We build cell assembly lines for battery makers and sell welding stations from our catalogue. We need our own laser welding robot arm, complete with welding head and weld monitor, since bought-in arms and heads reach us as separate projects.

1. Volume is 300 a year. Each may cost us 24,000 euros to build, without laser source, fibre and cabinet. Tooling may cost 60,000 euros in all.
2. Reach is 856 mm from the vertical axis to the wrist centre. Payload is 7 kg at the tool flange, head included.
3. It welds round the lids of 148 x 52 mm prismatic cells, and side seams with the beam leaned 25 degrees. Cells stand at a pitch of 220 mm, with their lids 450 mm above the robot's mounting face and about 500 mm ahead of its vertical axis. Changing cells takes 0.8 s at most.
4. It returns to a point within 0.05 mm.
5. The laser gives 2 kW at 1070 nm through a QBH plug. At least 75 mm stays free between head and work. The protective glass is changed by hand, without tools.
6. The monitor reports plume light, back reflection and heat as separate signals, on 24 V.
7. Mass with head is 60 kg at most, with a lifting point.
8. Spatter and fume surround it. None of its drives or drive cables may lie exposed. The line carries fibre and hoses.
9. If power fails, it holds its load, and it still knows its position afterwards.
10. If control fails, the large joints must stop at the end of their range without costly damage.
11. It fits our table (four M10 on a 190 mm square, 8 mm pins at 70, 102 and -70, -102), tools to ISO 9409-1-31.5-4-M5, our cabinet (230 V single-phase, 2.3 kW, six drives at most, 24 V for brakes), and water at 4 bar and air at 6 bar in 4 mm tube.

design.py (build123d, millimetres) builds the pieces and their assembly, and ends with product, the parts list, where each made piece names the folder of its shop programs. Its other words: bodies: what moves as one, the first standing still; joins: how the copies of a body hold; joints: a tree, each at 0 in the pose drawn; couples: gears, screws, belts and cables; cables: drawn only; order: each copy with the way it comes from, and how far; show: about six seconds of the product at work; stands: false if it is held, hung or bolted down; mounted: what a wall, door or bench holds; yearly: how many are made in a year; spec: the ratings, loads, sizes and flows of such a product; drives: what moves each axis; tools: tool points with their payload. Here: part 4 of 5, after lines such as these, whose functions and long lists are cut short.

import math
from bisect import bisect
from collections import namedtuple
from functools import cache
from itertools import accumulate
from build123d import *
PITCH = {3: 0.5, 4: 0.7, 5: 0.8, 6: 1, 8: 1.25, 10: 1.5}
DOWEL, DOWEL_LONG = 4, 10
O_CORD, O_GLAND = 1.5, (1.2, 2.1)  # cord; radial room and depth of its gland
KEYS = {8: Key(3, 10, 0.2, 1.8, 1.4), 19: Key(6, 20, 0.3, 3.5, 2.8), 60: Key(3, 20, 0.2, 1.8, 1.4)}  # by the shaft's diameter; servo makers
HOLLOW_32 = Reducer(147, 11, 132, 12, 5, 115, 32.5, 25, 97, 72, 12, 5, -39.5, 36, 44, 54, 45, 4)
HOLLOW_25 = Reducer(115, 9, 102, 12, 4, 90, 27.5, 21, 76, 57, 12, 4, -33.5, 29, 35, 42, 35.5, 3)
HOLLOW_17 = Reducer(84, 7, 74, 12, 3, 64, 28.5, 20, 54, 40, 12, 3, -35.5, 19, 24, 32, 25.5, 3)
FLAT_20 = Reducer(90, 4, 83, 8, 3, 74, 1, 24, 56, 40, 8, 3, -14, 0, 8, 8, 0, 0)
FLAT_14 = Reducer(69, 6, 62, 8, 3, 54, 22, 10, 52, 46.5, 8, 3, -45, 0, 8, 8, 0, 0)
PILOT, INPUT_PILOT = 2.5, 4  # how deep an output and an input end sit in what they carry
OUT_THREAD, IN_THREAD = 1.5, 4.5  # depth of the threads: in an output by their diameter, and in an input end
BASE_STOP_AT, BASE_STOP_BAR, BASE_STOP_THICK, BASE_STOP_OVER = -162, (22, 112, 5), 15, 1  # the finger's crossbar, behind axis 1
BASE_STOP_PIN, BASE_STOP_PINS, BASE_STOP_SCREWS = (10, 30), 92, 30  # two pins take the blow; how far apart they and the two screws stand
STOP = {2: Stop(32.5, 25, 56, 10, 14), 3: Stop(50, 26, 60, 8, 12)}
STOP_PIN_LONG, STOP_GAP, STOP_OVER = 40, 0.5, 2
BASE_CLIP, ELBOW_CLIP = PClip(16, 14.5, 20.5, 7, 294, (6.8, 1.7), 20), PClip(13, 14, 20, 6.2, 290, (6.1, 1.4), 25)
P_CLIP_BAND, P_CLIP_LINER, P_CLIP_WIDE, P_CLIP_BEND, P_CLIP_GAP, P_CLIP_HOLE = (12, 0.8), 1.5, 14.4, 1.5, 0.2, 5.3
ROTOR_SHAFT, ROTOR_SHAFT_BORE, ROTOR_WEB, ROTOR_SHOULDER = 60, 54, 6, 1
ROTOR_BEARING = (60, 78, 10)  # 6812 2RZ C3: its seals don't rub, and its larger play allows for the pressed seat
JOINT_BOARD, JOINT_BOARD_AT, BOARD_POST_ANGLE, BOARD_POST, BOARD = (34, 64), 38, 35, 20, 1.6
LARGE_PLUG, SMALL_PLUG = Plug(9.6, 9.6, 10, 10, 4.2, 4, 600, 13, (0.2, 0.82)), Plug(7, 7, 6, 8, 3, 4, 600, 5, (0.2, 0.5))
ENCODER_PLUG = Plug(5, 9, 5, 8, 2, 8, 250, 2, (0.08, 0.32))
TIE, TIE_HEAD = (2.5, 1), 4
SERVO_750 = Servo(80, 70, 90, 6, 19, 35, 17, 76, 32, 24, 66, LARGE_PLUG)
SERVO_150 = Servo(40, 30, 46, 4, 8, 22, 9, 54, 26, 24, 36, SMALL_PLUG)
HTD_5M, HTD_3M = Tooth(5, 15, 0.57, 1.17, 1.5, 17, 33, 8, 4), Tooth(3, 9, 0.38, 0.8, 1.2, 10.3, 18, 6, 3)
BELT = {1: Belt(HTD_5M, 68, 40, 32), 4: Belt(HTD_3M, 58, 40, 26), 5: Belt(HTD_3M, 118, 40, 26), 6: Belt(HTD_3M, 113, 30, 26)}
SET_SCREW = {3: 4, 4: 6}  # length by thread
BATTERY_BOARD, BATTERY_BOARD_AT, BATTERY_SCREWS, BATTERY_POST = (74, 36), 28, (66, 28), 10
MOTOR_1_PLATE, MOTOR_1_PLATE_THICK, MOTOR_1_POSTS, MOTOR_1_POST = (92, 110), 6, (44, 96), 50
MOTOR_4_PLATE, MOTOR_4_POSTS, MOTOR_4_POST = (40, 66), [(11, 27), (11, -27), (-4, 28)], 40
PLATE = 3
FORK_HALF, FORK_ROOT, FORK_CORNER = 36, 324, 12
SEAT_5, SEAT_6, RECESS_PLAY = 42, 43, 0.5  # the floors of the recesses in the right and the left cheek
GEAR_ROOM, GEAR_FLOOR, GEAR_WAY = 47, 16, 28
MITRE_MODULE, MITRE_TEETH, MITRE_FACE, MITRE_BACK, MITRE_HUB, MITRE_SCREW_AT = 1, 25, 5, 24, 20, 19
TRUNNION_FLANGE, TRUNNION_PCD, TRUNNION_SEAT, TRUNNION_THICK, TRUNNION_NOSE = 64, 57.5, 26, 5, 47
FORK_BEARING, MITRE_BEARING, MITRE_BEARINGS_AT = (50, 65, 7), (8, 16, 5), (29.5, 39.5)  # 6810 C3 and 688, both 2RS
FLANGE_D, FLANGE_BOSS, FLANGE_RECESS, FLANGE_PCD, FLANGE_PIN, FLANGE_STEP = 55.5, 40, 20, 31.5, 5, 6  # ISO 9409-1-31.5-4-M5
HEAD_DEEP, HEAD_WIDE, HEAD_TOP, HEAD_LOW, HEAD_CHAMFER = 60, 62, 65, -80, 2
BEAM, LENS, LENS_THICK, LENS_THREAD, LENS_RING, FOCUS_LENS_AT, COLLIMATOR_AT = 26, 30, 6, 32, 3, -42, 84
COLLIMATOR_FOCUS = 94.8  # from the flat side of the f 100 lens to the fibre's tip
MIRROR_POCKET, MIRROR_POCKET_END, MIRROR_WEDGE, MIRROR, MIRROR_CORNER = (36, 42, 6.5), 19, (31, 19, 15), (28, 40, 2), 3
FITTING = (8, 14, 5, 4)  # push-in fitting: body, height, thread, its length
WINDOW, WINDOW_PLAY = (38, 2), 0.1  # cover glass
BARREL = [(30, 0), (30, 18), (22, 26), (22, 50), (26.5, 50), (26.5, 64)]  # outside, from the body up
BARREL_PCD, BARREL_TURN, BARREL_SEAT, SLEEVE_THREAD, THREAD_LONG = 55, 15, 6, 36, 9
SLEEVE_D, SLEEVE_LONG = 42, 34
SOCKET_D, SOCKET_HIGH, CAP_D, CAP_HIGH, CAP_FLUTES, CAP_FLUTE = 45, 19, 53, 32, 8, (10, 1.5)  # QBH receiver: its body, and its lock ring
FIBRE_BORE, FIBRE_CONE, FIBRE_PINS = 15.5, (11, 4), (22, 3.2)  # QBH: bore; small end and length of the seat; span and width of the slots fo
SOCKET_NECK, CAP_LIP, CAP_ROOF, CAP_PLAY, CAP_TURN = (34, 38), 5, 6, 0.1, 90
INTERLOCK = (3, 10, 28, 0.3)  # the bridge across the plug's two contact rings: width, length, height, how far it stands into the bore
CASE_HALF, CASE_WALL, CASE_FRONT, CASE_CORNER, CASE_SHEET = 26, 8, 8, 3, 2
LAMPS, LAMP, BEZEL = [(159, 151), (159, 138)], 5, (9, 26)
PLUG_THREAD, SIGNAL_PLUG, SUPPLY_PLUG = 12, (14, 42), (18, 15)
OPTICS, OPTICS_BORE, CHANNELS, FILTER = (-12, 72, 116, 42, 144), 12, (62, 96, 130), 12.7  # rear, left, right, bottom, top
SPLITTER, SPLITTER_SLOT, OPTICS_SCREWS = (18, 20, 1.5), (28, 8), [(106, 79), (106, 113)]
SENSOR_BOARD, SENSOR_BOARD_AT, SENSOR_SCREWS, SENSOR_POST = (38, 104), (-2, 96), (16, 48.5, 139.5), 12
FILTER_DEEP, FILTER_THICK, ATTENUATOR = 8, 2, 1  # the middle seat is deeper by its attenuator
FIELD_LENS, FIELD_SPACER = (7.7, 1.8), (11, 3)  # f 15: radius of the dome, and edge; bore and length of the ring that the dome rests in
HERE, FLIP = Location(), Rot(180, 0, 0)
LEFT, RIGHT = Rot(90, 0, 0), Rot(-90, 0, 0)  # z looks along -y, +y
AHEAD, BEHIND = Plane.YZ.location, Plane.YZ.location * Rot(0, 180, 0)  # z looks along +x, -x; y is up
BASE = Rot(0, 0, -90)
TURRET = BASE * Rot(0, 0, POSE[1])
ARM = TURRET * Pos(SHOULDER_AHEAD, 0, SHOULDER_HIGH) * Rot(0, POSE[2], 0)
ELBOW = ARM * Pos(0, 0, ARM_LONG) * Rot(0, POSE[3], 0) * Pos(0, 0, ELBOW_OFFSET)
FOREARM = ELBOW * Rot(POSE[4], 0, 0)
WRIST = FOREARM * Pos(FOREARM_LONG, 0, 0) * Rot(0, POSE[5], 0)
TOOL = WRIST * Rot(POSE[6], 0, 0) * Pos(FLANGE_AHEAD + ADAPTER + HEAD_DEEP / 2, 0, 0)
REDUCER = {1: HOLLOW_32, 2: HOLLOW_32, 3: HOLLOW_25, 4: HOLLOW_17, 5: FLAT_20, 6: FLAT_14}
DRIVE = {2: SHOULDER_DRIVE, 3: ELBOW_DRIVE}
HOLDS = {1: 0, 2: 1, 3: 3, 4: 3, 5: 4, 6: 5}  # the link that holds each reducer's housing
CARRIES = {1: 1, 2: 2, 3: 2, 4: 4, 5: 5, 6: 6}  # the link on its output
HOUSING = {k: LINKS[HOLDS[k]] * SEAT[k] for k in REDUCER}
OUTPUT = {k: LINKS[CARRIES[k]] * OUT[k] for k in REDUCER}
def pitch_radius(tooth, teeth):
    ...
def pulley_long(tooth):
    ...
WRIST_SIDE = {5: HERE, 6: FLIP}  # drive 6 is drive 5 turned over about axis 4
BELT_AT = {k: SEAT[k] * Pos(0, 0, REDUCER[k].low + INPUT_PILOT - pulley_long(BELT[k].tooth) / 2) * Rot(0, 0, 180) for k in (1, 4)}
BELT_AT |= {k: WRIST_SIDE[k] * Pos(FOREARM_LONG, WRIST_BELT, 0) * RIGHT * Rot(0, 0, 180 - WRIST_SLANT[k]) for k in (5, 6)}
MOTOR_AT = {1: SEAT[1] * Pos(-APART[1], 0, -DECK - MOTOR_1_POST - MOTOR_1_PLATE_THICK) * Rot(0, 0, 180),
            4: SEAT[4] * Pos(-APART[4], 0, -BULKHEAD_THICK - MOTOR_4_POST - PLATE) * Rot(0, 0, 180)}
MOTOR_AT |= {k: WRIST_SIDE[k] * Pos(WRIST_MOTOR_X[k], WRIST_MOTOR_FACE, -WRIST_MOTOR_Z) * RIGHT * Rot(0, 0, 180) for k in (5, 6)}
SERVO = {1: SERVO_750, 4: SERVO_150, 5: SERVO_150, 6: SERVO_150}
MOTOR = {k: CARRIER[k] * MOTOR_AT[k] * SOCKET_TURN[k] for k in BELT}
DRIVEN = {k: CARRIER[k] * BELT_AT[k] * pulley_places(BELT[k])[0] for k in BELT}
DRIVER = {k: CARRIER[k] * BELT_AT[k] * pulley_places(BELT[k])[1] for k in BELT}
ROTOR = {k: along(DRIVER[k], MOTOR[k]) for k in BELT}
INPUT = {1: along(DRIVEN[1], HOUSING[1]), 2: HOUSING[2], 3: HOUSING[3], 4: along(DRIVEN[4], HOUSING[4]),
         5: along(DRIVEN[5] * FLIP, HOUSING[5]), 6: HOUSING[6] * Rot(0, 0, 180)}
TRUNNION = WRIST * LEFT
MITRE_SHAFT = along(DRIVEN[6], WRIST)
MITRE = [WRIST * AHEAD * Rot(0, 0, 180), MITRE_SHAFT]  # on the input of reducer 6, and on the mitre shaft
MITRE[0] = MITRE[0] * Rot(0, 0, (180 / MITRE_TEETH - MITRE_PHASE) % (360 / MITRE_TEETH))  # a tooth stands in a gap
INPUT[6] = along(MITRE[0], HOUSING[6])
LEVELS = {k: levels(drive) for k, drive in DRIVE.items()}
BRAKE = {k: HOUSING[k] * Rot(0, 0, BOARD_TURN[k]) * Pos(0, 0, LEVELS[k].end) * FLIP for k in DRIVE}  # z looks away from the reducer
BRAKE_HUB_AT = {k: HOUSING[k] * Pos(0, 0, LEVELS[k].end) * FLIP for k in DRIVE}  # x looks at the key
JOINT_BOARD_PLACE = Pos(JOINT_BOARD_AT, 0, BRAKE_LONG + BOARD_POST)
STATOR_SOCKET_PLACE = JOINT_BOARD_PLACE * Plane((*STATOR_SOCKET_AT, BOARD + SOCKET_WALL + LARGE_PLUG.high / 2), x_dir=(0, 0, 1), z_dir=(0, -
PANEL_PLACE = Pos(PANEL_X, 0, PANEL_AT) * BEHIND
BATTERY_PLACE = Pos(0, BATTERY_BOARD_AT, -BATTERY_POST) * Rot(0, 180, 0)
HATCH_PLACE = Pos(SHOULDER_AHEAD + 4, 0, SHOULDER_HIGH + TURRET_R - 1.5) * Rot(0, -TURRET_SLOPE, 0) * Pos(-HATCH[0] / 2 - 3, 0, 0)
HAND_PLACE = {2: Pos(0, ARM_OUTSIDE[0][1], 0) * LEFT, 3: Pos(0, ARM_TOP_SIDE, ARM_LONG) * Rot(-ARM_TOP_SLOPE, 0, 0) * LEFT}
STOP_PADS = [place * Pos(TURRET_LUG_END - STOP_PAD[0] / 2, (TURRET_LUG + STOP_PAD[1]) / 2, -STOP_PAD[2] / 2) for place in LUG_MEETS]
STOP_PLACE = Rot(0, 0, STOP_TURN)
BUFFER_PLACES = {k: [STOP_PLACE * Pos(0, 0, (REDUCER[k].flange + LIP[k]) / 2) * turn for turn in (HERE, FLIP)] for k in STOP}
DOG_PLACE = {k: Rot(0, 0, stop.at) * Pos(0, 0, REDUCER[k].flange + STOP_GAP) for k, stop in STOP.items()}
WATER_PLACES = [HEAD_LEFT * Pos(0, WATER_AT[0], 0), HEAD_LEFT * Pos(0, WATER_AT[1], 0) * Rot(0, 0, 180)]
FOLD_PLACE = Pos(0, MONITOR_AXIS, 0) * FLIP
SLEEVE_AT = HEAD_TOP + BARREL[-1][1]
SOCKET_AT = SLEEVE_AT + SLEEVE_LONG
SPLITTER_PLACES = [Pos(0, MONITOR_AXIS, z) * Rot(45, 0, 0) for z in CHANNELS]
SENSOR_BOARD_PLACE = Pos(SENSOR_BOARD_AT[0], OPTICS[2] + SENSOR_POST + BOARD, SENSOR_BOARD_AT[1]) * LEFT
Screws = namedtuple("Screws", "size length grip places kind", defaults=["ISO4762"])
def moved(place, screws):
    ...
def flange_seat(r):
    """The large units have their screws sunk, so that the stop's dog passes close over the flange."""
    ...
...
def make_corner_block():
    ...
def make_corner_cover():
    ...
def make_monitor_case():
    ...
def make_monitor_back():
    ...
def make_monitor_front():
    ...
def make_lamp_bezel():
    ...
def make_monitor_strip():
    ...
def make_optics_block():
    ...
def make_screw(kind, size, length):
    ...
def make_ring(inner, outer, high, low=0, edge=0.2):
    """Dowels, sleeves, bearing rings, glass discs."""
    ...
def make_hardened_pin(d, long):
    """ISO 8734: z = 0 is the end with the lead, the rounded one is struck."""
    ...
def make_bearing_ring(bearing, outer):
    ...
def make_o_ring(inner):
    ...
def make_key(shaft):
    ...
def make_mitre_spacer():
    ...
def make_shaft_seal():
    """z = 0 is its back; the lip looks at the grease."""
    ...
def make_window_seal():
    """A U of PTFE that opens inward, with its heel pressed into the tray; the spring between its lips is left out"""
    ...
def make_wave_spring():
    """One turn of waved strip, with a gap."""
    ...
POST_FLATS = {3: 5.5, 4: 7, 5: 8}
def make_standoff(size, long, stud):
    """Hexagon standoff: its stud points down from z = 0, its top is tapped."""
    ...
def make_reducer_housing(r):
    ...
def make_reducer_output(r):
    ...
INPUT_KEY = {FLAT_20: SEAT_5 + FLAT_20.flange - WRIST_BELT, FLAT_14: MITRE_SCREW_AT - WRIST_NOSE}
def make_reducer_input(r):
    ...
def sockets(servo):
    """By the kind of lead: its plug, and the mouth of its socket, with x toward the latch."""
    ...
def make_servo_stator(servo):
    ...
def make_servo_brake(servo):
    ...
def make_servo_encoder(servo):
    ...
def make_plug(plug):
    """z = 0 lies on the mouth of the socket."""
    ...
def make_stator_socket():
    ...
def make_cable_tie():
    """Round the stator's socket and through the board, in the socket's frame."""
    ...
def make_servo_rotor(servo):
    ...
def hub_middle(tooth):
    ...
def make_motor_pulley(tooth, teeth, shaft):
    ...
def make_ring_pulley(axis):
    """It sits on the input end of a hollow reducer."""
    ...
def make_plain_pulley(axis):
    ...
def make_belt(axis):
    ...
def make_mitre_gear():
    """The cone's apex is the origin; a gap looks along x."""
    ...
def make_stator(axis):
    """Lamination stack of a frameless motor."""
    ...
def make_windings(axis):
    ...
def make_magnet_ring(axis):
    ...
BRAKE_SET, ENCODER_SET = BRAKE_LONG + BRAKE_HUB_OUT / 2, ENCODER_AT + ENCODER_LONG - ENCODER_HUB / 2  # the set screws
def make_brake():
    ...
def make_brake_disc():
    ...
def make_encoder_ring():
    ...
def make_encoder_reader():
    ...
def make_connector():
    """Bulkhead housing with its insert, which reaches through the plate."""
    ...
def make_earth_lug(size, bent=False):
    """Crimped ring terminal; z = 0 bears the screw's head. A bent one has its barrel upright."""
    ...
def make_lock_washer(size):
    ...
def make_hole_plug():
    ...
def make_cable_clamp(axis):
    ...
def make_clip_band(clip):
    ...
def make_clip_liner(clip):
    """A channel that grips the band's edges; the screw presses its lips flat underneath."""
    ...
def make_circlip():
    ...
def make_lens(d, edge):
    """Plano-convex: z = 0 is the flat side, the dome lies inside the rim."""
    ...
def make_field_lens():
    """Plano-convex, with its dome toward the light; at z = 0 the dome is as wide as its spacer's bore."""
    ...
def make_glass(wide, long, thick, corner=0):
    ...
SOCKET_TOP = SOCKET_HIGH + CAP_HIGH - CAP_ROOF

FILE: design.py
def make_fibre_socket():
    """The body of the QBH receiver. The plug's nose rests in a cone at the collimator's focus, and its two pins lie in slots."""
    focus, (neck, collar), lip = COLLIMATOR_AT + COLLIMATOR_FOCUS - SOCKET_AT, SOCKET_NECK, SOCKET_HIGH + CAP_LIP
    (cone, cone_long), (span, wide), room = FIBRE_CONE, FIBRE_PINS, THREAD_LONG + 4
    with BuildPart() as body:
        turned([(SLEEVE_THREAD / 2, 0), (SLEEVE_D / 2, 0), (SOCKET_D / 2, 1.5), (SOCKET_D / 2, SOCKET_HIGH), (neck / 2, SOCKET_HIGH), (neck / 2, lip), (collar / 2, lip),
                (collar / 2, SOCKET_TOP), (FIBRE_BORE / 2, SOCKET_TOP), (FIBRE_BORE / 2, focus + cone_long), (cone / 2, focus), (cone / 2, room),
                (SLEEVE_THREAD / 2, room)])
        block((-span / 2, span / 2), (-wide / 2, wide / 2), (SOCKET_TOP - wide, SOCKET_TOP), Mode.SUBTRACT)
        bore(SLEEVE_LOCK.size, -SLEEVE_LOCK.length - 1, SOCKET_D / 2, SLEEVE_LOCKS[1] * SLEEVE_LOCK.places[0])
        block((-INTERLOCK[0] / 2, INTERLOCK[0] / 2), (0, FIBRE_BORE / 2 + 1), (INTERLOCK[2], INTERLOCK[2] + INTERLOCK[1]), Mode.SUBTRACT)
    return body.part


def make_fibre_lock_ring():
    """Drawn open. A quarter turn brings its roof over the plug's pins, and holds the plug on its seat."""
    r, (neck, collar), (span, wide) = CAP_D / 2, SOCKET_NECK, FIBRE_PINS
    lip, roof = CAP_LIP - CAP_PLAY, CAP_HIGH - CAP_ROOF + CAP_PLAY
    with BuildPart() as cap:
        turned([(neck / 2 + CAP_PLAY, CAP_PLAY), (r - 3, CAP_PLAY), (r, 4), (r, CAP_HIGH - 6), (r - 4, CAP_HIGH), (FIBRE_BORE / 2 + CAP_PLAY, CAP_HIGH),
                (FIBRE_BORE / 2 + CAP_PLAY, roof), (collar / 2 + CAP_PLAY, roof), (collar / 2 + CAP_PLAY, lip), (neck / 2 + CAP_PLAY, lip)])
        block((-span / 2, span / 2), (-wide / 2, wide / 2), (roof, CAP_HIGH), Mode.SUBTRACT)
        bore(CAP_FLUTE[0], FLUTE_FROM, CAP_HIGH, FLUTE_PLACES)
    return cap.part


def make_interlock_bridge():
    """It closes the laser's safety loop, which runs in the fibre's own cable, while the plug is home."""
    wide, long, low, proud = INTERLOCK
    wall = FIBRE_BORE / 2
    with BuildPart() as bridge:
        block((-wide / 2, wide / 2), (wall, wall + 1), (low, low + long))
        for z in (low + wide / 2, low + long - wide / 2):
            rod(wide - 1, wall - proud, wall, Pos(0, 0, z) * RIGHT)
    return bridge.part


@cache
def make_fitting(bend=0):
    body, high, thread, long = FITTING
    knee = Pos(0, 0, high / 2) * Rot(bend, 0, 0)
    with BuildPart() as fitting:
        rod(thread, -long, 0)
        rod(body, 0, high / 2)
        if bend:
            with Locations(knee):
                Sphere(body / 2 - 0.1)
        rod(body - 0.4 * bool(bend), 0, high / 2 - 2 + bend / 6, knee)
        rod(body - 2, 0, high / 2 + bend / 6, knee)
        bore(2.5, -long, high / 2)
        bore(4, -1, high, knee)
    return fitting.part


def make_socket(d, high):
    """Round panel socket with its coupling sleeve."""
    with BuildPart() as socket:
        turned([(0, -CASE_WALL), (PLUG_THREAD / 2, -CASE_WALL), (PLUG_THREAD / 2, 0), (d / 2, 0), (d / 2, 0.3 * high), (6.5, 0.3 * high + 1), (6.5, high - 7),
                (5.5, high - 7),
                (5.5, high - 5), (6.5, high - 5), (6.5, high), (4, high), (4, high - 6), (0, high - 6)])
    return socket.part


# ---- Screws and standoffs: name of the set, its body, and the set in the robot's frame
def set_screw(size, place, z, shaft):
    """Its tip bears on the shaft's key."""
    return Screws(size, SET_SCREW[size], 0, [place * radial(z, key_top(shaft) + SET_SCREW[size])], "ISO4026")


def board_screws(place, holes, z=BOARD, turn=HERE):
    return Screws(3, 6, BOARD, [place * Pos(x, y, z) * turn for x, y in holes], "ISO7380")


JOINT = {1: "Base", 2: "Shoulder", 3: "Elbow", 4: "Forearm", 5: "Wrist", 6: "Flange"}
LINK_NAMES = ["base", "turret", "lower arm", "elbow", "forearm", "wrist", "tool"]
HOLDER_BODY = {k: LINK_NAMES[HOLDS[k]] for k in REDUCER}
OUTPUT_BODY = {k: LINK_NAMES[CARRIES[k]] for k in REDUCER}
PANEL_AT_BASE = BASE * PANEL_PLACE
CLIP_POST = {BASE_CLIP: PANEL_AT_BASE * BASE_CLIP_POST, ELBOW_CLIP: BRAKE[3] * ELBOW_CLIP_POST}
CLIP_AT = {clip: post * Pos(-clip.screw, 0, clip.post) for clip, post in CLIP_POST.items()}
POSTS = {  # thread, length and stud; bodies; places
    "Motor 1 standoff": ((5, MOTOR_1_POST, 10), ["base"] * 4, [BASE * MOTOR_AT[1] * Pos(0, 0, MOTOR_1_PLATE_THICK + MOTOR_1_POST) * spot for spot in MOTOR_1_SLOTS]),
    "Motor 4 standoff": ((4, MOTOR_4_POST, 8), ["elbow"] * 3, [ELBOW * MOTOR_AT[4] * Pos(0, 0, PLATE + MOTOR_4_POST) * spot for spot in MOTOR_4_SLOTS]),
    "Joint board standoff": ((3, BOARD_POST, 6), [HOLDER_BODY[k] for k in DRIVE for _ in BOARD_POSTS], [BRAKE[k] * spot for k in DRIVE for spot in BOARD_POSTS]),
    "Board standoff": ((3, BATTERY_POST, 6), ["base"] * 4, [PANEL_AT_BASE * spot for spot in BATTERY_POSTS]),
    "Sensor board standoff": ((3, SENSOR_POST, 6), ["tool"] * 4, [TOOL * spot for spot in SENSOR_POSTS]),
    "Base clip standoff": ((5, BASE_CLIP.post, 6), ["base"], [CLIP_POST[BASE_CLIP]]),
    "Elbow clip standoff": ((5, ELBOW_CLIP.post, 8), ["elbow"], [CLIP_POST[ELBOW_CLIP]]),
}
CLIP_GRIP = 2 * P_CLIP_BAND[1] + P_CLIP_GAP
SETS = {}
for k, r in REDUCER.items():
    flange, taken = flange_screws(k), moved(STOP_PLACE, stop_screws(k)).places if k in STOP else []
    free = [spot for spot in flange.places if all((spot.position - other.position).length > r.pcd / 5 for other in taken)]
    SETS[f"flange {k}"] = (HOLDER_BODY[k], moved(HOUSING[k], flange._replace(places=free)))
    if taken:
        SETS[f"stop {k}"] = (HOLDER_BODY[k], moved(HOUSING[k] * STOP_PLACE, stop_screws(k)))
    SETS[f"output {k}"] = (OUTPUT_BODY[k], moved(OUTPUT[k], output_screws(k)))
for k, length in ((1, 20), (4, 12)):
    SETS[f"pulley {k}"] = (f"input {k}", moved(INPUT[k], input_screws(REDUCER[k], pulley_long(BELT[k].tooth) - INPUT_PILOT, length)))
for k in BELT:
    tooth, servo = BELT[k].tooth, SERVO[k]
    SETS[f"motor {k}"] = (HOLDER_BODY[min(k, 5)], moved(MOTOR[k], motor_screws(servo, *((MOTOR_1_PLATE_THICK, 16) if k == 1 else (PLATE, 10)))))
    SETS[f"motor pulley {k}"] = (f"rotor {k}", set_screw(tooth.set_screw, DRIVER[k], hub_middle(tooth), servo.shaft))
for k in DRIVE:
    SETS[f"shaft {k}"] = (f"input {k}", moved(INPUT[k], input_screws(REDUCER[k], ROTOR_WEB, 10)))
    SETS[f"brake {k}"] = (HOLDER_BODY[k], moved(BRAKE[k], brake_screws()))
    for name, z in (("brake hub", BRAKE_SET), ("encoder ring", ENCODER_SET)):
        SETS[f"{name} {k}"] = (f"input {k}", set_screw(3, BRAKE_HUB_AT[k], z, ROTOR_SHAFT))
    SETS[f"earth {k}"] = (HOLDER_BODY[k], moved(BRAKE[k], JOINT_EARTH))
    SETS[f"reader {k}"] = (HOLDER_BODY[k], moved(BRAKE[k], READER_BOLTS))
    SETS[f"joint board {k}"] = (HOLDER_BODY[k], board_screws(BRAKE[k] * JOINT_BOARD_PLACE, JOINT_BOARD_HOLES))
    SETS[f"hand hole {k}"] = ("lower arm", moved(ARM * HAND_PLACE[k], HAND_SCREWS[k]))
for k in (5, 6):
    SETS[f"plate {k}"] = ("forearm", moved(FOREARM * MOTOR_AT[k], PLATE_BOLTS))
    SETS[f"pulley {k}"] = ("input 5" if k == 5 else "mitre shaft", set_screw(3, DRIVEN[k], 0, SERVO_150.shaft))
    SETS[f"side cover {k}"] = ("forearm", moved(FOREARM * WRIST_SIDE[k], SIDE_BOLTS))
SETS |= {
    "plate 1": ("base", Screws(5, 16, MOTOR_1_PLATE_THICK, [BASE * MOTOR_AT[1] * spot for spot in MOTOR_1_SLOTS])),
    "deck": ("base", moved(BASE, DECK_BOLTS)),
    "stop 1": ("base", moved(HOUSING[1], BASE_STOP_BOLTS)),
    "bottom": ("base", moved(BASE * Pos(0, 0, 0.5) * FLIP, BOTTOM_SCREWS)),
    "connector plate": ("base", moved(PANEL_AT_BASE, PANEL_BOLTS)),
    "connector": ("base", moved(PANEL_AT_BASE, CONNECTOR_BOLTS)),
    "earth": ("base", moved(PANEL_AT_BASE, EARTH_SCREW)),
    "base clip": ("base", Screws(5, 10, CLIP_GRIP, [CLIP_AT[BASE_CLIP] * Pos(BASE_CLIP.screw, 0, CLIP_GRIP)])),
    "elbow clip": ("elbow", Screws(5, 10, CLIP_GRIP, [CLIP_AT[ELBOW_CLIP] * Pos(ELBOW_CLIP.screw, 0, CLIP_GRIP)])),
    "arm earth": ("lower arm", moved(ARM, ARM_EARTH)),
    "battery board": ("base", board_screws(PANEL_AT_BASE * BATTERY_PLACE, BATTERY_BOARD_HOLES)),
    "turret cover": ("turret", moved(TURRET * TURRET_LID_PLACE, TURRET_LID_SCREWS)),
    "hatch": ("turret", moved(TURRET * HATCH_PLACE, HATCH_SCREWS)),
    "turret plug": ("turret", moved(TURRET, PLUG_SCREW)),
    "elbow cover": ("elbow", moved(ELBOW * ELBOW_LID_PLACE, ELBOW_LID_SCREWS)),
    "eye": ("elbow", moved(ELBOW, EYE_PLUG)),
    "bulkhead": ("elbow", moved(HOUSING[4], BULKHEAD_BOLTS)),
    "plate 4": ("elbow", Screws(4, 10, PLATE, [ELBOW * MOTOR_AT[4] * spot for spot in MOTOR_4_SLOTS])),
    "retainer": ("forearm", moved(FOREARM * RETAINER_PLACE, RETAINER_BOLTS)),
    "trunnion": ("wrist", moved(TRUNNION, TRUNNION_BOLTS)),
    "grease": ("wrist", moved(WRIST, GREASE_PLUG)),
    "wrist cap": ("wrist", moved(HOUSING[6], WRIST_CAP_BOLTS)),
    "mitre 1": ("input 6", set_screw(4, MITRE[0], MITRE_SCREW_AT, SERVO_150.shaft)),
    "mitre 2": ("mitre shaft", set_screw(4, MITRE[1], MITRE_SCREW_AT, SERVO_150.shaft)),
    "tool": ("tool", moved(OUTPUT[6], TOOL_BOLTS)),
    "barrel": ("tool", moved(TOOL * Pos(0, 0, HEAD_TOP), BARREL_BOLTS)),
    "sleeve lock": ("tool", moved(TOOL * Pos(0, 0, HEAD_TOP) * SLEEVE_LOCKS[0], SLEEVE_LOCK)),
    "socket lock": ("tool", moved(TOOL * Pos(0, 0, SOCKET_AT) * SLEEVE_LOCKS[1], SLEEVE_LOCK)),
    "corner cover": ("tool", moved(TOOL * CORNER_COVER_PLACE, CORNER_COVER_BOLTS)),
    "sensor board": ("tool", board_screws(TOOL * SENSOR_BOARD_PLACE, SENSOR_BOARD_HOLES, 0, FLIP)),
}
for k, place in enumerate(CLIP_PLACES, 1):
    SETS[f"clip {k}"] = ("tool", moved(TOOL * place, CLIP_BOLT))
for k, place in enumerate(WATER_PLACES, 1):
    SETS[f"water {k}"] = ("tool", moved(TOOL * place, WATER_BOLTS))
    SETS[f"water plug {k}"] = ("tool", Screws(5, 5, 0, [TOOL * place * WATER_PLUG], "ISO4026"))

for name, screws in {"adapter": ADAPTER_BOLTS, "dichroic": HOLDER_BOLTS, "stack": STACK_BOLTS, "drawer": THUMB_BOLTS, "nozzle": NOZZLE_BOLTS, "jet": JET_BOLTS,
                     "link": LINK_LEFT_BOLTS, "corner": LINK_RIGHT_BOLTS, "fold": FOLD_BOLTS, "monitor": MONITOR_BOLTS, "monitor back": CASE_BOLTS,
                     "strip": STRIP_BOLTS, "optics": OPTICS_BOLTS}.items():
    SETS[name] = ("tool", moved(TOOL, screws))

KIND = {"ISO4762": "Cap screw", "ISO7380": "Button screw", "ISO10642": "Countersunk screw", "ISO4026": "Set screw", "thumb": "Thumb screw"}
SCREWS, SCREW_COPIES = {}, {}  # all places of each size of screw; the copies of each set
for name, (_, screws) in SETS.items():
    places = SCREWS.setdefault((screws.kind, screws.size, screws.length), [])
    SCREW_COPIES[name] = [f"{KIND[screws.kind]} M{screws.size}x{screws.length}-{len(places) + n + 1}" for n in range(len(screws.places))]
    places += screws.places


def screws_of(*size):
    return [place * make_screw(*size) for place in SCREWS[size]]


def standoffs(name):
    sizes, _, places = POSTS[name]
    return [place * make_standoff(*sizes) for place in places]


DOWELS, DOWEL_COPIES = [], {}  # body, the piece that it is pressed into, and place of each; the copies of each set
for name, body, piece, places in [("deck", "base", "Base-1", [BASE * pin for pin in DECK_PINS]),
                                  *((k, OUTPUT_BODY[k], f"{JOINT[k]} reducer output-1", [OUTPUT[k] * dowel_place(k)]) for k in REDUCER),
                                  *((name, "tool", piece, [TOOL * place * Pos(0, 0, -DOWEL_LONG / 2) for place in places])
                                    for name, (piece, places) in HEAD_DOWELS.items())]:
    DOWEL_COPIES[name] = [f"Dowel-{len(DOWELS) + n + 1}" for n in range(len(places))]
    DOWELS += [(body, piece, place) for place in places]
KEYED = {  # the diameter of the shaft, its copy, its body, and the key's place on it
    **{f"motor pulley {k}": (s.shaft, "Base servo rotor-1" if k == 1 else f"Wrist servo rotor-{k - 3}", f"rotor {k}", ROTOR[k], s.key_at) for k, s in SERVO.items()},
    **{f"brake {k}": (ROTOR_SHAFT, f"{JOINT[k]} rotor shaft-1", f"input {k}", BRAKE_HUB_AT[k], BRAKE_KEY) for k in DRIVE},
    **{name: (REDUCER[k].shaft, f"{JOINT[k]} reducer input-1", f"input {k}", INPUT[k], INPUT_KEY[REDUCER[k]]) for name, k in (("pulley 5", 5), ("mitre 1", 6))},
    **{name: (MITRE_BEARING[0], "Mitre shaft-1", "mitre shaft", MITRE_SHAFT, z) for name, z in zip(("mitre 2", "pulley 6"), MITRE_KEYS)},
}
KEY_AT, KEY_COPY = {}, {}
for name, (shaft, _, _, place, z) in KEYED.items():
    KEY_AT[name] = place * key_place(shaft, z)
    KEY_COPY[name] = f"Key {KEYS[shaft].wide}x{KEYS[shaft].long}-{sum(KEYED[other][0] == shaft for other in KEY_AT)}"


def keys_of(shaft):
    return [KEY_AT[name] * make_key(shaft) for name in KEYED if KEYED[name][0] == shaft]


PLUG_AT = {(kind, k): (plug, MOTOR[k] * mouth) for k in BELT for kind, (plug, mouth) in sockets(SERVO[k]).items()}  # by the lead that ends in it
PLUG_AT |= {("power", k): (LARGE_PLUG, BRAKE[k] * STATOR_SOCKET_PLACE) for k in DRIVE}
PLUG_NAME, PLUG_COPY = {LARGE_PLUG: "Large servo plug", SMALL_PLUG: "Wrist servo plug", ENCODER_PLUG: "Signal plug"}, {}
for lead, (plug, _) in PLUG_AT.items():
    PLUG_COPY[lead] = f"{PLUG_NAME[plug]}-{1 + sum(PLUG_AT[other][0] == plug for other in PLUG_COPY)}"


def plugs_of(plug):
    return [place * make_plug(plug) for kind, place in PLUG_AT.values() if kind == plug]


O_RING_AT = Pos(0, 0, -O_GLAND[1] / 2)
FORK_BEARING_AT = TRUNNION * Pos(0, 0, SEAT_6 - FORK_BEARING[2])
ROTOR_BEARING_AT = {k: HOUSING[k] * Pos(0, 0, LEVELS[k].bearing - ROTOR_BEARING[2]) for k in DRIVE}
LENS_AT = [TOOL * Pos(0, 0, z) for z in (FOCUS_LENS_AT, COLLIMATOR_AT)]  # their shoulders; both domes look at the collimated beam
WINDOW_AT = TOOL * Pos(0, 0, WINDOW_TOP)
LOCK_RING_AT = TOOL * Pos(0, 0, SOCKET_AT + SOCKET_HIGH)

if __name__ == "__main__":
    assembly = Compound(children=[
        BASE * make_base(),  # Base-1
        HOUSING[1] * make_deck(),  # Deck-1
        BASE * Pos(0, 0, 0.5) * FLIP * make_bottom_cover(),  # Bottom cover-1
        PANEL_AT_BASE * make_connector_plate(),  # Connector plate-1
        PANEL_AT_BASE * make_connector(),  # Robot connector-1
        PANEL_AT_BASE * EARTH_SCREW.places[0] * make_earth_lug(EARTH_SCREW.size),  # Earth lug-1
        ARM * ARM_EARTH.places[0] * make_earth_lug(ARM_EARTH.size, True),  # Bent earth lug-1
        *[place * make_lock_washer(EARTH_SCREW.size) for place in (PANEL_AT_BASE * EARTH_SCREW.places[0], ARM * ARM_EARTH.places[0])],  # Lock washer
        PANEL_AT_BASE * BATTERY_PLACE * make_battery_board(),  # Battery board-1
        BASE * MOTOR_AT[1] * make_base_motor_plate(),  # Base motor plate-1
        TURRET * make_turret(),  # Turret-1
        TURRET * TURRET_LID_PLACE * make_turret_cover(),  # Turret cover-1
        TURRET * HATCH_PLACE * make_hatch_cover(),  # Hatch cover-1
        ARM * make_lower_arm(),  # Lower arm-1
        ARM * HAND_PLACE[2] * make_shoulder_cover(),  # Shoulder cover-1
        ARM * HAND_PLACE[3] * make_upper_cover(),  # Upper cover-1
        ELBOW * make_elbow_housing(),  # Elbow housing-1
        ELBOW * ELBOW_LID_PLACE * make_elbow_cover(),  # Elbow cover-1
        HOUSING[4] * make_bulkhead(),  # Bulkhead-1
        ELBOW * MOTOR_AT[4] * make_elbow_motor_plate(),  # Elbow motor plate-1
        FOREARM * make_forearm(),  # Forearm-1
        *[FOREARM * WRIST_SIDE[k] * cover for cover in [make_side_cover()] for k in (5, 6)],  # Side cover
        *[FOREARM * MOTOR_AT[k] * make_wrist_motor_plate() for k in (5, 6)],  # Wrist motor plate
        FOREARM * Pos(FORK_ROOT, 0, 0) * AHEAD * make_hole_plug(),  # Fork plug-1
        FOREARM * RETAINER_PLACE * make_bearing_retainer(),  # Bearing retainer-1
        WRIST * make_wrist_housing(),  # Wrist housing-1
        HOUSING[6] * make_wrist_cap(),  # Wrist cap-1
        TRUNNION * make_trunnion(),  # Trunnion-1
        MITRE_SHAFT * make_mitre_shaft(),  # Mitre shaft-1
        OUTPUT[6] * make_tool_flange(),  # Tool flange-1
        HOUSING[1] * make_reducer_housing(HOLLOW_32),  # Base reducer housing-1
        OUTPUT[1] * make_reducer_output(HOLLOW_32),  # Base reducer output-1
        INPUT[1] * make_reducer_input(HOLLOW_32),  # Base reducer input-1
        HOUSING[2] * make_reducer_housing(HOLLOW_32),  # Shoulder reducer housing-1
        OUTPUT[2] * make_reducer_output(HOLLOW_32),  # Shoulder reducer output-1
        INPUT[2] * make_reducer_input(HOLLOW_32),  # Shoulder reducer input-1
        HOUSING[3] * make_reducer_housing(HOLLOW_25),  # Elbow reducer housing-1
        OUTPUT[3] * make_reducer_output(HOLLOW_25),  # Elbow reducer output-1
        INPUT[3] * make_reducer_input(HOLLOW_25),  # Elbow reducer input-1
        HOUSING[4] * make_reducer_housing(HOLLOW_17),  # Forearm reducer housing-1
        OUTPUT[4] * make_reducer_output(HOLLOW_17),  # Forearm reducer output-1
        INPUT[4] * make_reducer_input(HOLLOW_17),  # Forearm reducer input-1
        HOUSING[5] * make_reducer_housing(FLAT_20),  # Wrist reducer housing-1
        OUTPUT[5] * make_reducer_output(FLAT_20),  # Wrist reducer output-1
        INPUT[5] * make_reducer_input(FLAT_20),  # Wrist reducer input-1
        HOUSING[6] * make_reducer_housing(FLAT_14),  # Flange reducer housing-1
        OUTPUT[6] * make_reducer_output(FLAT_14),  # Flange reducer output-1
        INPUT[6] * make_reducer_input(FLAT_14),  # Flange reducer input-1
        *[HOUSING[k] * O_RING_AT * make_o_ring(HOLLOW_32.body) for k in (1, 2)],  # Large O-ring
        HOUSING[3] * O_RING_AT * make_o_ring(HOLLOW_25.body),  # Middle O-ring-1
        HOUSING[4] * O_RING_AT * make_o_ring(HOLLOW_17.body),  # Small O-ring-1
        HOUSING[6] * O_RING_AT * make_o_ring(FLAT_14.body),  # Flange O-ring-1
        TRUNNION * Pos(0, 0, TRUNNION_SEAT) * O_RING_AT * make_o_ring(GEAR_ROOM),  # Trunnion O-ring-1
        *[OUTPUT[k] * make_large_cable_tube() for k in (1, 2)],  # Large cable tube
        OUTPUT[3] * make_middle_cable_tube(),  # Middle cable tube-1
        OUTPUT[4] * make_small_cable_tube(),  # Small cable tube-1
        OUTPUT[1] * make_cable_clamp(1),  # Large cable clamp-1
        OUTPUT[2] * make_cable_clamp(2),  # Middle cable clamp-1
        OUTPUT[3] * make_cable_clamp(3),  # Small cable clamp-1
        OUTPUT[4] * make_cable_clamp(4),  # Forearm cable clamp-1
        CLIP_AT[BASE_CLIP] * make_clip_band(BASE_CLIP),  # Base clip band-1
        CLIP_AT[BASE_CLIP] * make_clip_liner(BASE_CLIP),  # Base clip liner-1
        CLIP_AT[ELBOW_CLIP] * make_clip_band(ELBOW_CLIP),  # Elbow clip band-1
        CLIP_AT[ELBOW_CLIP] * make_clip_liner(ELBOW_CLIP),  # Elbow clip liner-1
        MOTOR[1] * make_servo_stator(SERVO_750),  # Base servo stator-1
        MOTOR[1] * make_servo_brake(SERVO_750),  # Base servo brake-1
        MOTOR[1] * make_servo_encoder(SERVO_750),  # Base servo encoder-1
        ROTOR[1] * make_servo_rotor(SERVO_750),  # Base servo rotor-1
        *[MOTOR[k] * make_servo_stator(SERVO_150) for k in (4, 5, 6)],  # Wrist servo stator
        *[MOTOR[k] * make_servo_brake(SERVO_150) for k in (4, 5, 6)],  # Wrist servo brake
        *[MOTOR[k] * make_servo_encoder(SERVO_150) for k in (4, 5, 6)],  # Wrist servo encoder
        *[ROTOR[k] * make_servo_rotor(SERVO_150) for k in (4, 5, 6)],  # Wrist servo rotor
        *plugs_of(LARGE_PLUG),  # Large servo plug
        *plugs_of(SMALL_PLUG),  # Wrist servo plug
        *plugs_of(ENCODER_PLUG),  # Signal plug
        *[BRAKE[k] * STATOR_SOCKET_PLACE * make_stator_socket() for k in DRIVE],  # Stator socket
        *[BRAKE[k] * STATOR_SOCKET_PLACE * make_cable_tie() for k in DRIVE],  # Cable tie
        *keys_of(SERVO_150.shaft),  # Key 3x10
        *keys_of(SERVO_750.shaft),  # Key 6x20
        *keys_of(ROTOR_SHAFT),  # Key 3x20
        DRIVER[1] * make_motor_pulley(HTD_5M, BELT[1].driver, SERVO_750.shaft),  # Base motor pulley-1
        *[DRIVER[k] * make_motor_pulley(HTD_3M, BELT[k].driver, SERVO_150.shaft) for k in (4, 5, 6)],  # Wrist motor pulley
        DRIVEN[1] * make_ring_pulley(1),  # Base pulley-1
        DRIVEN[4] * make_ring_pulley(4),  # Forearm pulley-1
        DRIVEN[5] * make_plain_pulley(5),  # Wrist pulley-1
        DRIVEN[6] * make_plain_pulley(6),  # Flange pulley-1
        BASE * BELT_AT[1] * make_belt(1),  # Base belt-1
        ELBOW * BELT_AT[4] * make_belt(4),  # Forearm belt-1
        FOREARM * BELT_AT[5] * make_belt(5),  # Wrist belt-1
        FOREARM * BELT_AT[6] * make_belt(6),  # Flange belt-1
        HOUSING[2] * make_shoulder_motor_housing(),  # Shoulder motor housing-1
        HOUSING[2] * make_stator(2),  # Shoulder stator-1
        HOUSING[2] * make_windings(2),  # Shoulder windings-1
        INPUT[2] * make_magnet_ring(2),  # Shoulder rotor-1
        INPUT[2] * make_shoulder_rotor_shaft(),  # Shoulder rotor shaft-1
        HOUSING[3] * make_elbow_motor_housing(),  # Elbow motor housing-1
        HOUSING[3] * make_stator(3),  # Elbow stator-1
        HOUSING[3] * make_windings(3),  # Elbow windings-1
        INPUT[3] * make_magnet_ring(3),  # Elbow rotor-1
        INPUT[3] * make_elbow_rotor_shaft(),  # Elbow rotor shaft-1
        *[place * make_bearing_ring(ROTOR_BEARING, True) for place in ROTOR_BEARING_AT.values()],  # Rotor bearing outer
        *[place * make_bearing_ring(ROTOR_BEARING, False) for place in ROTOR_BEARING_AT.values()],  # Rotor bearing inner
        *[BRAKE[k] * FLIP * make_wave_spring() for k in DRIVE],  # Wave spring
        *[BRAKE[k] * make_brake() for k in DRIVE],  # Brake
        *[BRAKE_HUB_AT[k] * make_brake_disc() for k in DRIVE],  # Brake disc
        *[BRAKE_HUB_AT[k] * make_encoder_ring() for k in DRIVE],  # Encoder ring
        *[BRAKE[k] * JOINT_EARTH.places[0] * make_earth_lug(JOINT_EARTH.size) for k in DRIVE],  # Small earth lug
        *[BRAKE[k] * JOINT_EARTH.places[0] * make_lock_washer(JOINT_EARTH.size) for k in DRIVE],  # Small lock washer
        *[BRAKE[k] * READER_PLACE * make_encoder_reader() for k in DRIVE],  # Encoder reader
        *[BRAKE[k] * JOINT_BOARD_PLACE * make_joint_board() for k in DRIVE],  # Joint board
        FORK_BEARING_AT * make_bearing_ring(FORK_BEARING, True),  # Fork bearing outer-1
        FORK_BEARING_AT * make_bearing_ring(FORK_BEARING, False),  # Fork bearing inner-1
        *[TRUNNION * Pos(0, 0, z) * make_bearing_ring(MITRE_BEARING, True) for z in MITRE_BEARINGS_AT],  # Mitre bearing outer
        *[TRUNNION * Pos(0, 0, z) * make_bearing_ring(MITRE_BEARING, False) for z in MITRE_BEARINGS_AT],  # Mitre bearing inner
        TRUNNION * Pos(0, 0, MITRE_BEARINGS_AT[1] + MITRE_BEARING[2]) * make_circlip(),  # Circlip-1
        *[place * make_mitre_gear() for place in MITRE],  # Mitre gear
        *[place * make_mitre_spacer() for place in MITRE],  # Mitre spacer
        TRUNNION * Pos(0, 0, MITRE_BEARINGS_AT[0] - 1) * make_shaft_seal(),  # Shaft seal-1
        *[place * make_ring(0, DOWEL, DOWEL_LONG, 0, 0.4) for _, _, place in DOWELS],  # Dowel
        *[OUTPUT[2] * place * make_hardened_pin(STOP[2].pin, STOP_PIN_LONG) for place in stop_pins(2)],  # Stop pin
        *[OUTPUT[3] * place * make_hardened_pin(STOP[3].pin, STOP_PIN_LONG) for place in stop_pins(3)],  # Small stop pin
        OUTPUT[2] * DOG_PLACE[2] * make_large_stop_dog(),  # Large stop dog-1
        OUTPUT[3] * DOG_PLACE[3] * make_small_stop_dog(),  # Small stop dog-1
        HOUSING[2] * STOP_PLACE * make_large_stop_block(),  # Large stop block-1
        HOUSING[3] * STOP_PLACE * make_small_stop_block(),  # Small stop block-1
        *[HOUSING[2] * place * make_large_stop_buffer() for place in BUFFER_PLACES[2]],  # Large stop buffer
        *[HOUSING[3] * place * make_small_stop_buffer() for place in BUFFER_PLACES[3]],  # Small stop buffer
        HOUSING[1] * make_stop_finger(),  # Stop finger-1
        *[HOUSING[1] * place * make_stop_pad() for place in STOP_PADS],  # Stop pad
        *[HOUSING[1] * place * Pos(0, 0, BASE_STOP_THICK - BASE_STOP_PIN[1]) * make_hardened_pin(*BASE_STOP_PIN) for place in BASE_STOP_PLACES],  # Base stop pin
        OUTPUT[6] * TOOL_PIN * make_ring(0, FLANGE_PIN, DOWEL_LONG, 0, 0.5),  # Tool pin-1
        TOOL * make_adapter(),  # Adapter-1
        TOOL * make_head_body(),  # Head body-1
        TOOL * make_dichroic_holder(),  # Dichroic holder-1
        TOOL * TRAP_PLACE * make_beam_trap(),  # Beam trap-1
        TOOL * MIRROR_PLACE * make_glass(*MIRROR, MIRROR_CORNER),  # Dichroic-1
        *[TOOL * place * make_dichroic_clip() for place in CLIP_PLACES],  # Dichroic clip
        LENS_AT[0] * Pos(0, 0, -LENS_THICK) * FLIP * make_lens(LENS, LENS_THICK),  # Focusing lens-1
        LENS_AT[1] * make_lens(LENS, LENS_THICK),  # Collimating lens-1
        *[lens * Pos(0, 0, -LENS_THICK) * FLIP * make_ring(BEAM, LENS_THREAD, LENS_RING) for lens in LENS_AT],  # Lens ring
        *[TOOL * place * make_water_block() for place in WATER_PLACES],  # Water block
        *[TOOL * place * make_fitting() for place in [*(block_at * port for block_at in WATER_PLACES for port in WATER_FITTINGS), JET_FITTINGS[0]]],  # Straight fitting
        TOOL * JET_FITTINGS[1] * make_fitting(40),  # Angled fitting-1
        TOOL * make_drawer_housing(),  # Drawer housing-1
        TOOL * make_drawer(),  # Drawer-1
        WINDOW_AT * make_window_seal(),  # Cover glass seal-1
        WINDOW_AT * make_ring(0, *WINDOW, -WINDOW[1]),  # Cover glass-1
        TOOL * make_foot_block(),  # Foot block-1
        TOOL * make_nozzle(),  # Nozzle-1
        TOOL * make_cross_jet(),  # Cross jet-1
        TOOL * Pos(0, 0, HEAD_TOP) * make_collimator_barrel(),  # Collimator barrel-1
        TOOL * Pos(0, 0, SLEEVE_AT) * make_collimator_sleeve(),  # Collimator sleeve-1
        TOOL * Pos(0, 0, SOCKET_AT) * make_fibre_socket(),  # Fibre socket-1
        TOOL * Pos(0, 0, SOCKET_AT) * make_interlock_bridge(),  # Interlock bridge-1
        LOCK_RING_AT * make_fibre_lock_ring(),  # Fibre lock ring-1
        TOOL * make_side_link(),  # Side link-1
        TOOL * make_corner_block(),  # Corner block-1
        TOOL * CORNER_COVER_PLACE * make_corner_cover(),  # Corner cover-1
        TOOL * FOLD_PLACE * make_fold_mirror_holder(),  # Fold mirror holder-1
        TOOL * FOLD_PLACE * MIRROR_PLACE * make_glass(*MIRROR),  # Fold mirror-1
        TOOL * make_monitor_case(),  # Monitor case-1
        TOOL * make_monitor_back(),  # Monitor back-1
        TOOL * make_monitor_front(),  # Monitor front-1
        TOOL * make_lamp_bezel(),  # Lamp bezel-1
        TOOL * make_monitor_strip(),  # Monitor strip-1
        TOOL * make_optics_block(),  # Optics block-1
        TOOL * SPLITTER_PLACES[0] * make_glass(*SPLITTER),  # Plume splitter-1
        TOOL * SPLITTER_PLACES[1] * make_glass(*SPLITTER),  # Reflection splitter-1
        TOOL * SPLITTER_PLACES[2] * make_glass(*SPLITTER),  # Heat splitter-1
        TOOL * FILTER_PLACES[0] * make_ring(0, FILTER, FILTER_THICK, -FILTER_SEATS[0]),  # Plume filter-1
        TOOL * FILTER_PLACES[1] * make_ring(0, FILTER, FILTER_THICK, -FILTER_SEATS[1]),  # Reflection filter-1
        TOOL * FILTER_PLACES[2] * make_ring(0, FILTER, FILTER_THICK, -FILTER_SEATS[2]),  # Heat filter-1
        TOOL * FILTER_PLACES[1] * make_ring(0, FILTER, ATTENUATOR, FILTER_THICK - FILTER_SEATS[1]),  # Reflection attenuator-1
        *[TOOL * place * make_ring(FIELD_SPACER[0], FILTER, FIELD_SPACER[1], -FIELD_SPACER[1], 0) for place in FIELD_PLACES],  # Lens spacer
        *[TOOL * place * make_field_lens() for place in FIELD_PLACES],  # Field lens
        TOOL * SENSOR_BOARD_PLACE * make_sensor_board(),  # Sensor board-1
        TOOL * LAMP_PLACES[0] * make_ring(0, LAMP, CASE_FRONT + CASE_SHEET + 1, -CASE_FRONT - CASE_SHEET, 1),  # Fault lamp-1

        TOOL * LAMP_PLACES[1] * make_ring(0, LAMP, CASE_FRONT + CASE_SHEET + 1, -CASE_FRONT - CASE_SHEET, 1),  # Ready lamp-1
        TOOL * PLUG_PLACES[0] * make_socket(*SIGNAL_PLUG),  # Signal socket-1
        TOOL * PLUG_PLACES[1] * make_socket(*SUPPLY_PLUG),  # Supply socket-1
        *standoffs("Motor 1 standoff"),  # Motor 1 standoff
        *standoffs("Motor 4 standoff"),  # Motor 4 standoff
        *standoffs("Joint board standoff"),  # Joint board standoff
        *standoffs("Board standoff"),  # Board standoff
        *standoffs("Sensor board standoff"),  # Sensor board standoff
        *standoffs("Base clip standoff"),  # Base clip standoff
        *standoffs("Elbow clip standoff"),  # Elbow clip standoff
        *screws_of("ISO10642", 3, 8),  # Countersunk screw M3x8
        *screws_of("ISO10642", 3, 20),  # Countersunk screw M3x20
        *screws_of("ISO4026", 3, 4),  # Set screw M3x4
        *screws_of("ISO4026", 4, 4),  # Set screw M4x4
        *screws_of("ISO4026", 4, 6),  # Set screw M4x6
        *screws_of("ISO4026", 5, 5),  # Set screw M5x5
        *screws_of("ISO4026", 10, 10),  # Set screw M10x10
        *screws_of("ISO4762", 3, 6),  # Cap screw M3x6
        *screws_of("ISO4762", 3, 8),  # Cap screw M3x8
        *screws_of("ISO4762", 3, 10),  # Cap screw M3x10
        *screws_of("ISO4762", 3, 12),  # Cap screw M3x12
        *screws_of("ISO4762", 3, 14),  # Cap screw M3x14
        *screws_of("ISO4762", 3, 20),  # Cap screw M3x20
        *screws_of("ISO4762", 3, 25),  # Cap screw M3x25
        *screws_of("ISO4762", 3, 30),  # Cap screw M3x30
        *screws_of("ISO4762", 3, 35),  # Cap screw M3x35
        *screws_of("ISO4762", 3, 40),  # Cap screw M3x40
        *screws_of("ISO4762", 4, 6),  # Cap screw M4x6
        *screws_of("ISO4762", 4, 8),  # Cap screw M4x8
        *screws_of("ISO4762", 4, 10),  # Cap screw M4x10
        *screws_of("ISO4762", 4, 12),  # Cap screw M4x12
        *screws_of("ISO4762", 4, 14),  # Cap screw M4x14
        *screws_of("ISO4762", 4, 16),  # Cap screw M4x16
        *screws_of("ISO4762", 4, 20),  # Cap screw M4x20
        *screws_of("ISO4762", 4, 25),  # Cap screw M4x25
        *screws_of("ISO4762", 4, 35),  # Cap screw M4x35
        *screws_of("ISO4762", 4, 40),  # Cap screw M4x40
        *screws_of("ISO4762", 5, 10),  # Cap screw M5x10
        *screws_of("ISO4762", 5, 16),  # Cap screw M5x16
        *screws_of("ISO4762", 5, 30),  # Cap screw M5x30
        *screws_of("ISO4762", 5, 40),  # Cap screw M5x40
        *screws_of("ISO4762", 6, 10),  # Cap screw M6x10
        *screws_of("ISO4762", 6, 16),  # Cap screw M6x16
        *screws_of("ISO4762", 6, 20),  # Cap screw M6x20
        *screws_of("ISO4762", 6, 25),  # Cap screw M6x25
        *screws_of("ISO7380", 3, 6),  # Button screw M3x6
        *screws_of("ISO7380", 3, 8),  # Button screw M3x8
        *screws_of("ISO7380", 3, 10),  # Button screw M3x10
        *screws_of("thumb", 3, 12),  # Thumb screw M3x12
    ])


# ---- The product
def at(place, point=(0, 0, 0)):
    return [round(v, 4) for v in (place * Pos(*point)).position]


def way(place, direction=(0, 0, 1)):
    return [round(v, 6) for v in (place * Pos(*direction)).position - place.position]


def many(name, *numbers):
    return [f"{name}-{n}" for n in numbers]


def made(material, finish):
    return {"material": material, "finish": finish}


def bought(name, material, finish, grams, threads=(), **more):
    return {"bought": name, "material": material, "finish": finish, "grams": grams, **({"threads": list(threads)} if threads else {}), **more}


def thread(d, place, start, end, male=False, pitch=None):
    return {"male": male, "d": d, "pitch": pitch or PITCH[d], "from": at(place, (0, 0, start)), "to": at(place, (0, 0, end))}


def threads_for(screws, depth=None):
    return [thread(screws.size, spot, -screws.grip, -screws.grip - depth if depth else -screws.length - 3 * PITCH[screws.size]) for spot in screws.places]


WHITE, SILVER, BLUE = "#f0f0ee paint", "aluminium", "#4fa3ee paint"
CAST, BAR, SHEET, STEEL = "aluminium A356", "aluminium 6061-T6", "aluminium 5052-H32", "mild steel S235"
PIECES = {name: made(CAST, WHITE) for name in ("Base", "Turret", "Lower arm", "Elbow housing", "Forearm", "Side cover")}
PIECES |= {name: made(SHEET, WHITE) for name in ("Bottom cover", "Turret cover", "Hatch cover", "Shoulder cover", "Upper cover", "Elbow cover")}
PIECES |= {name: made(BAR, WHITE) for name in ("Deck", "Shoulder motor housing", "Elbow motor housing", "Wrist housing", "Wrist cap")}
PIECES |= {name: made(STEEL, "zinc steel") for name in ("Base motor plate", "Elbow motor plate", "Wrist motor plate", "Bearing retainer", "Connector plate",
                                                        "Stop finger")}
PIECES |= {name: made("steel C45", "steel") for name in ("Shoulder rotor shaft", "Elbow rotor shaft", "Trunnion", "Mitre shaft", "Large stop block",
                                                         "Small stop block", "Large stop dog", "Small stop dog")}
PIECES |= {name: made("PA6", "black plastic") for name in ("Large stop buffer", "Small stop buffer")}
PIECES |= {name: made("acetal (POM)", "black plastic") for name in ("Large cable tube", "Middle cable tube", "Small cable tube")}
PIECES |= {name: made(BAR, SILVER) for name in ("Bulkhead", "Adapter", "Head body", "Dichroic holder", "Water block", "Drawer housing", "Foot block", "Nozzle",
                                                "Cross jet",
                                                "Collimator barrel", "Side link", "Corner block", "Fold mirror holder")}
PIECES |= {name: made("FR4", "green") for name in ("Joint board", "Battery board", "Sensor board")}
PIECES |= {name: made(BAR, "#262626 aluminium") for name in ("Collimator sleeve", "Optics block")}  # anodised: no paint near the beam
PIECES |= {name: made(SHEET, SILVER) for name in ("Corner cover", "Lamp bezel")}
PIECES |= {"Tool flange": made("stainless steel 303", "stainless steel"), "Drawer": made(BAR, "#7189d6 aluminium"), "Monitor case": made(BAR, BLUE),
           "Monitor back": made(SHEET, BLUE), "Monitor front": made(SHEET, BLUE), "Monitor strip": made(BAR, "#b02a48 paint"),
           "Beam trap": made(BAR, "#1c1c1c nickel"),  # black nickel, since dyed anodising is bright at 1070 nm
           "Dichroic clip": made("stainless spring steel 301", "stainless steel") | {"flexible": True}}
for name, piece in PIECES.items():
    piece["folder"] = name.lower().replace(" ", "_")
PIECES["Collimator sleeve"]["threads"] = [thread(SLEEVE_THREAD, HERE, -THREAD_LONG, -2, True, 1),
                                          thread(SLEEVE_THREAD, Pos(0, 0, SLEEVE_LONG), 2, THREAD_LONG, True, 1)]
PIECES["Collimator barrel"]["threads"] = [thread(SLEEVE_THREAD, Pos(0, 0, BARREL[-1][1]), 0, -THREAD_LONG - 2, False, 1)]

# Ratio; N m rated at 2000 rpm, largest average and repeated peak; efficiency; grams of housing, output and input shaft
Unit = namedtuple("Unit", "name ratio rated average peak efficiency grams")
UNITS = {1: Unit("hollow unit 32", 80, 118, 167, 304, 0.7, (3060, 900, 400)), 2: Unit("high-torque hollow unit 32", 100, 178, 281, 433, 0.65, (3060, 900, 400)),
         3: Unit("high-torque hollow unit 25", 100, 87, 140, 204, 0.65, (1428, 420, 200)), 4: Unit("hollow unit 17", 50, 16, 26, 34, 0.7, (680, 200, 120)),
         5: Unit("short unit 20 with input shaft", 50, 17, 24, 39, 0.65, (450, 210, 20)), 6: Unit("unit 14 with input shaft", 50, 5.4, 6.9, 18, 0.75, (315, 90, 20))}
for k, unit in UNITS.items():
    r, (housing, output, shaft) = REDUCER[k], unit.grams
    name = (f"strain wave reducer on a crossed roller bearing, {unit.name}, {unit.ratio} to 1, {unit.average} N m on average, {unit.rated} at 2000 rpm, "
            f"{unit.peak} at the peak, ordered with an output spigot, a pin hole{' and counterbores' * (flange_seat(r) < r.flange)}"
            f"{' and a flat on its flange' * (r == FLAT_20)}")
    PIECES[f"{JOINT[k]} reducer housing"] = bought(name, "alloy steel", "grey steel", housing)
    PIECES[f"{JOINT[k]} reducer output"] = bought(name, "bearing steel", "bright steel", output, threads_for(output_screws(k), OUT_THREAD * r.out_screw))
    PIECES[f"{JOINT[k]} reducer input"] = bought(name, "alloy steel", "bright steel", shaft, threads_for(input_screws(r, 0, 0), IN_THREAD) if r.bore else ())
TORQUE = {1: 2.4, 2: 4.3, 3: 1.4, 4: 0.48, 5: 0.48, 6: 0.48}  # N m that each motor gives all day
for name, servo, rating, grams in (("Base", SERVO_750, f"750 W {TORQUE[1]} N m 230 V 4.4 A, frame 80", (1700, 550, 130, 520)),
                                   ("Wrist", SERVO_150, f"150 W {TORQUE[4]} N m 230 V 1.6 A, frame 40", (350, 170, 50, 110))):
    unit = f"AC servo motor {rating}, 6000 rpm, with keyway, 24 V brake, 23 bit absolute encoder, and a power and a signal socket"
    PIECES[f"{name} servo stator"] = bought(unit, "laminated silicon steel", "black paint", grams[0], threads_for(motor_screws(servo, 0, 0), 2.5 * servo.screw))
    PIECES[f"{name} servo brake"] = bought(unit, "steel", "grey steel", grams[1])
    PIECES[f"{name} servo encoder"] = bought(unit, "PBT-GF30", "#b3261e plastic", grams[2])
    PIECES[f"{name} servo rotor"] = bought(unit, "steel", "bright steel", grams[3])
CONTACTS = "{0.poles} crimp contacts at {0.pitch} mm for {0.cores[0]} to {0.cores[1]} mm2, {0.volts} V {0.amps} A".format
for plug, grams in ((LARGE_PLUG, 2.5), (SMALL_PLUG, 1), (ENCODER_PLUG, 0.8)):
    PIECES[PLUG_NAME[plug]] = bought(f"keyed latching plug, {CONTACTS(plug)}", "PA6", "black plastic", grams)
PIECES["Stator socket"] = bought(f"keyed in-line socket, {CONTACTS(LARGE_PLUG)}", "PA6", "black plastic", 3.5)
PIECES["Cable tie"] = bought(f"cable tie {TIE[0]} x 100, heat stabilised", "PA6", "black plastic", 0.2, flexible=True)
for k, amps, grams in ((2, 5.4, (549, 370, 367)), (3, 2.2, (164, 168, 120))):
    unit = f"frameless torque motor {DRIVE[k].stator} x {DRIVE[k].stack}, bore {DRIVE[k].rotor_bore}, {TORQUE[k]} N m, wound for 230 V {amps} A"
    PIECES[f"{JOINT[k]} stator"] = bought(unit, "laminated silicon steel", "steel", grams[0])
    PIECES[f"{JOINT[k]} windings"] = bought(unit, "copper, potted", "copper", grams[1])
    PIECES[f"{JOINT[k]} rotor"] = bought(unit, "steel ring with neodymium magnets", "nickel", grams[2])
for k, belt in BELT.items():
    tooth = belt.tooth
    PIECES[f"{JOINT[k]} belt"] = bought(f"timing belt HTD {tooth.pitch}M, {tooth.wide} wide, endless, {belt.teeth} teeth", "rubber", "black rubber",
                                        20 if k == 1 else 7, flexible=True)
    screw_hole = [thread(tooth.set_screw, radial(0), key_top(SERVO_150.shaft), pitch_radius(tooth, belt.driven) - 2)] if k > 4 else ()
    PIECES[f"{JOINT[k]} pulley"] = bought(f"timing pulley HTD {tooth.pitch}M, {belt.driven} teeth, no flanges, bore {REDUCER[k].bore or SERVO_150.shaft}",
                                          BAR, SILVER, 105 if k == 1 else 28, screw_hole)
for name, k in (("Base", 1), ("Wrist", 4)):
    tooth = BELT[k].tooth
    PIECES[f"{name} motor pulley"] = bought(f"timing pulley HTD {tooth.pitch}M, {BELT[k].driver} teeth, two flanges, bore {SERVO[k].shaft} with keyway", BAR, SILVER,
                                            100 if k == 1 else 16, [thread(tooth.set_screw, radial(hub_middle(tooth)), key_top(SERVO[k].shaft), tooth.hub / 2)])
for key in KEYS.values():
    PIECES[f"Key {key.wide}x{key.long}"] = bought(f"parallel key DIN6885 A {key.wide} x {key.wide} x {key.long}, steel C45", "steel C45", "bright steel",
                                                  round(0.00735 * key.wide ** 2 * key.long, 2))
for name, unit, grams in (("Rotor", "thin section bearing 60 x 78 x 10, radial, 11.4 kN, C3, sealed on both sides without contact, 8000 rpm", (65, 38)),
                          ("Fork", "thin section bearing 50 x 65 x 7, radial, 6.1 kN, C3, sealed on both sides", (32, 19))):
    PIECES |= {f"{name} bearing {side}": bought(unit, "bearing steel", "bright steel", g) for side, g in zip(("outer", "inner"), grams)}
for name, ((size, long, stud), _, _) in POSTS.items():
    PIECES[name] = bought(f"hexagon standoff M{size} x {long}, male and female", "steel", "zinc steel", round(0.007 * POST_FLATS[size] ** 2 * long, 1),
                          [thread(size, HERE, 0, -stud, True), thread(size, HERE, long, long - 2.5 * size)])
for name, clip in (("Base", BASE_CLIP), ("Elbow", ELBOW_CLIP)):
    unit = f"P-clip {clip.d} mm, band {P_CLIP_BAND[0]} wide, rubber-lined steel, M5"
    PIECES[f"{name} clip band"] = bought(unit, "zinc steel", "zinc steel", clip.grams[0])
    PIECES[f"{name} clip liner"] = bought(unit, "rubber", "black rubber", clip.grams[1], flexible=True)
for kind, size, length in SCREWS:
    PIECES[f"{KIND[kind]} M{size}x{length}"] = {"bought": f"{kind} M{size}x{length}"}
PIECES["Set screw M5x5"] |= {"material": "stainless steel A4", "finish": "stainless steel"}  # the plugs of the water ways and of the gear room
for name in ("Button screw M3x8", "Button screw M3x10", "Cap screw M6x10"):  # on the head, the monitor and the turret's front
    PIECES[name] |= {"material": "stainless steel A2", "finish": "stainless steel"}
PIECES["Cap screw M3x10"] |= {"finish": "zinc steel"}
PIECES["Set screw M4x4"] |= {"material": "brass", "finish": "brass"}  # they lock the sleeve's threads and don't mar them
RECEIVER = "QBH fibre receiver, M36 x 1, with bayonet lock ring and its detent, cone seat, dust seal and interlock bridge"
BRAKE_UNIT, ENCODER_UNIT = "spring-applied brake 5 N m, 24 V 0.4 A, hollow, bore 60 with keyway, 94 x 18", "magnetic encoder ring and reader 72, bore 60, absolute 18 bit, with a battery-backed turn counter, 5 V"
FITTING_THREAD = [thread(FITTING[2], HERE, 0, -FITTING[3], True)]
PIECES |= {
    "Thumb screw M3x12": bought("captive knurled thumb screw M3 x 12, waisted", "stainless steel", "stainless steel", 7,
                                [thread(3, HERE, -THUMB_BOLTS.grip, -THUMB_BOLTS.length, True)]),
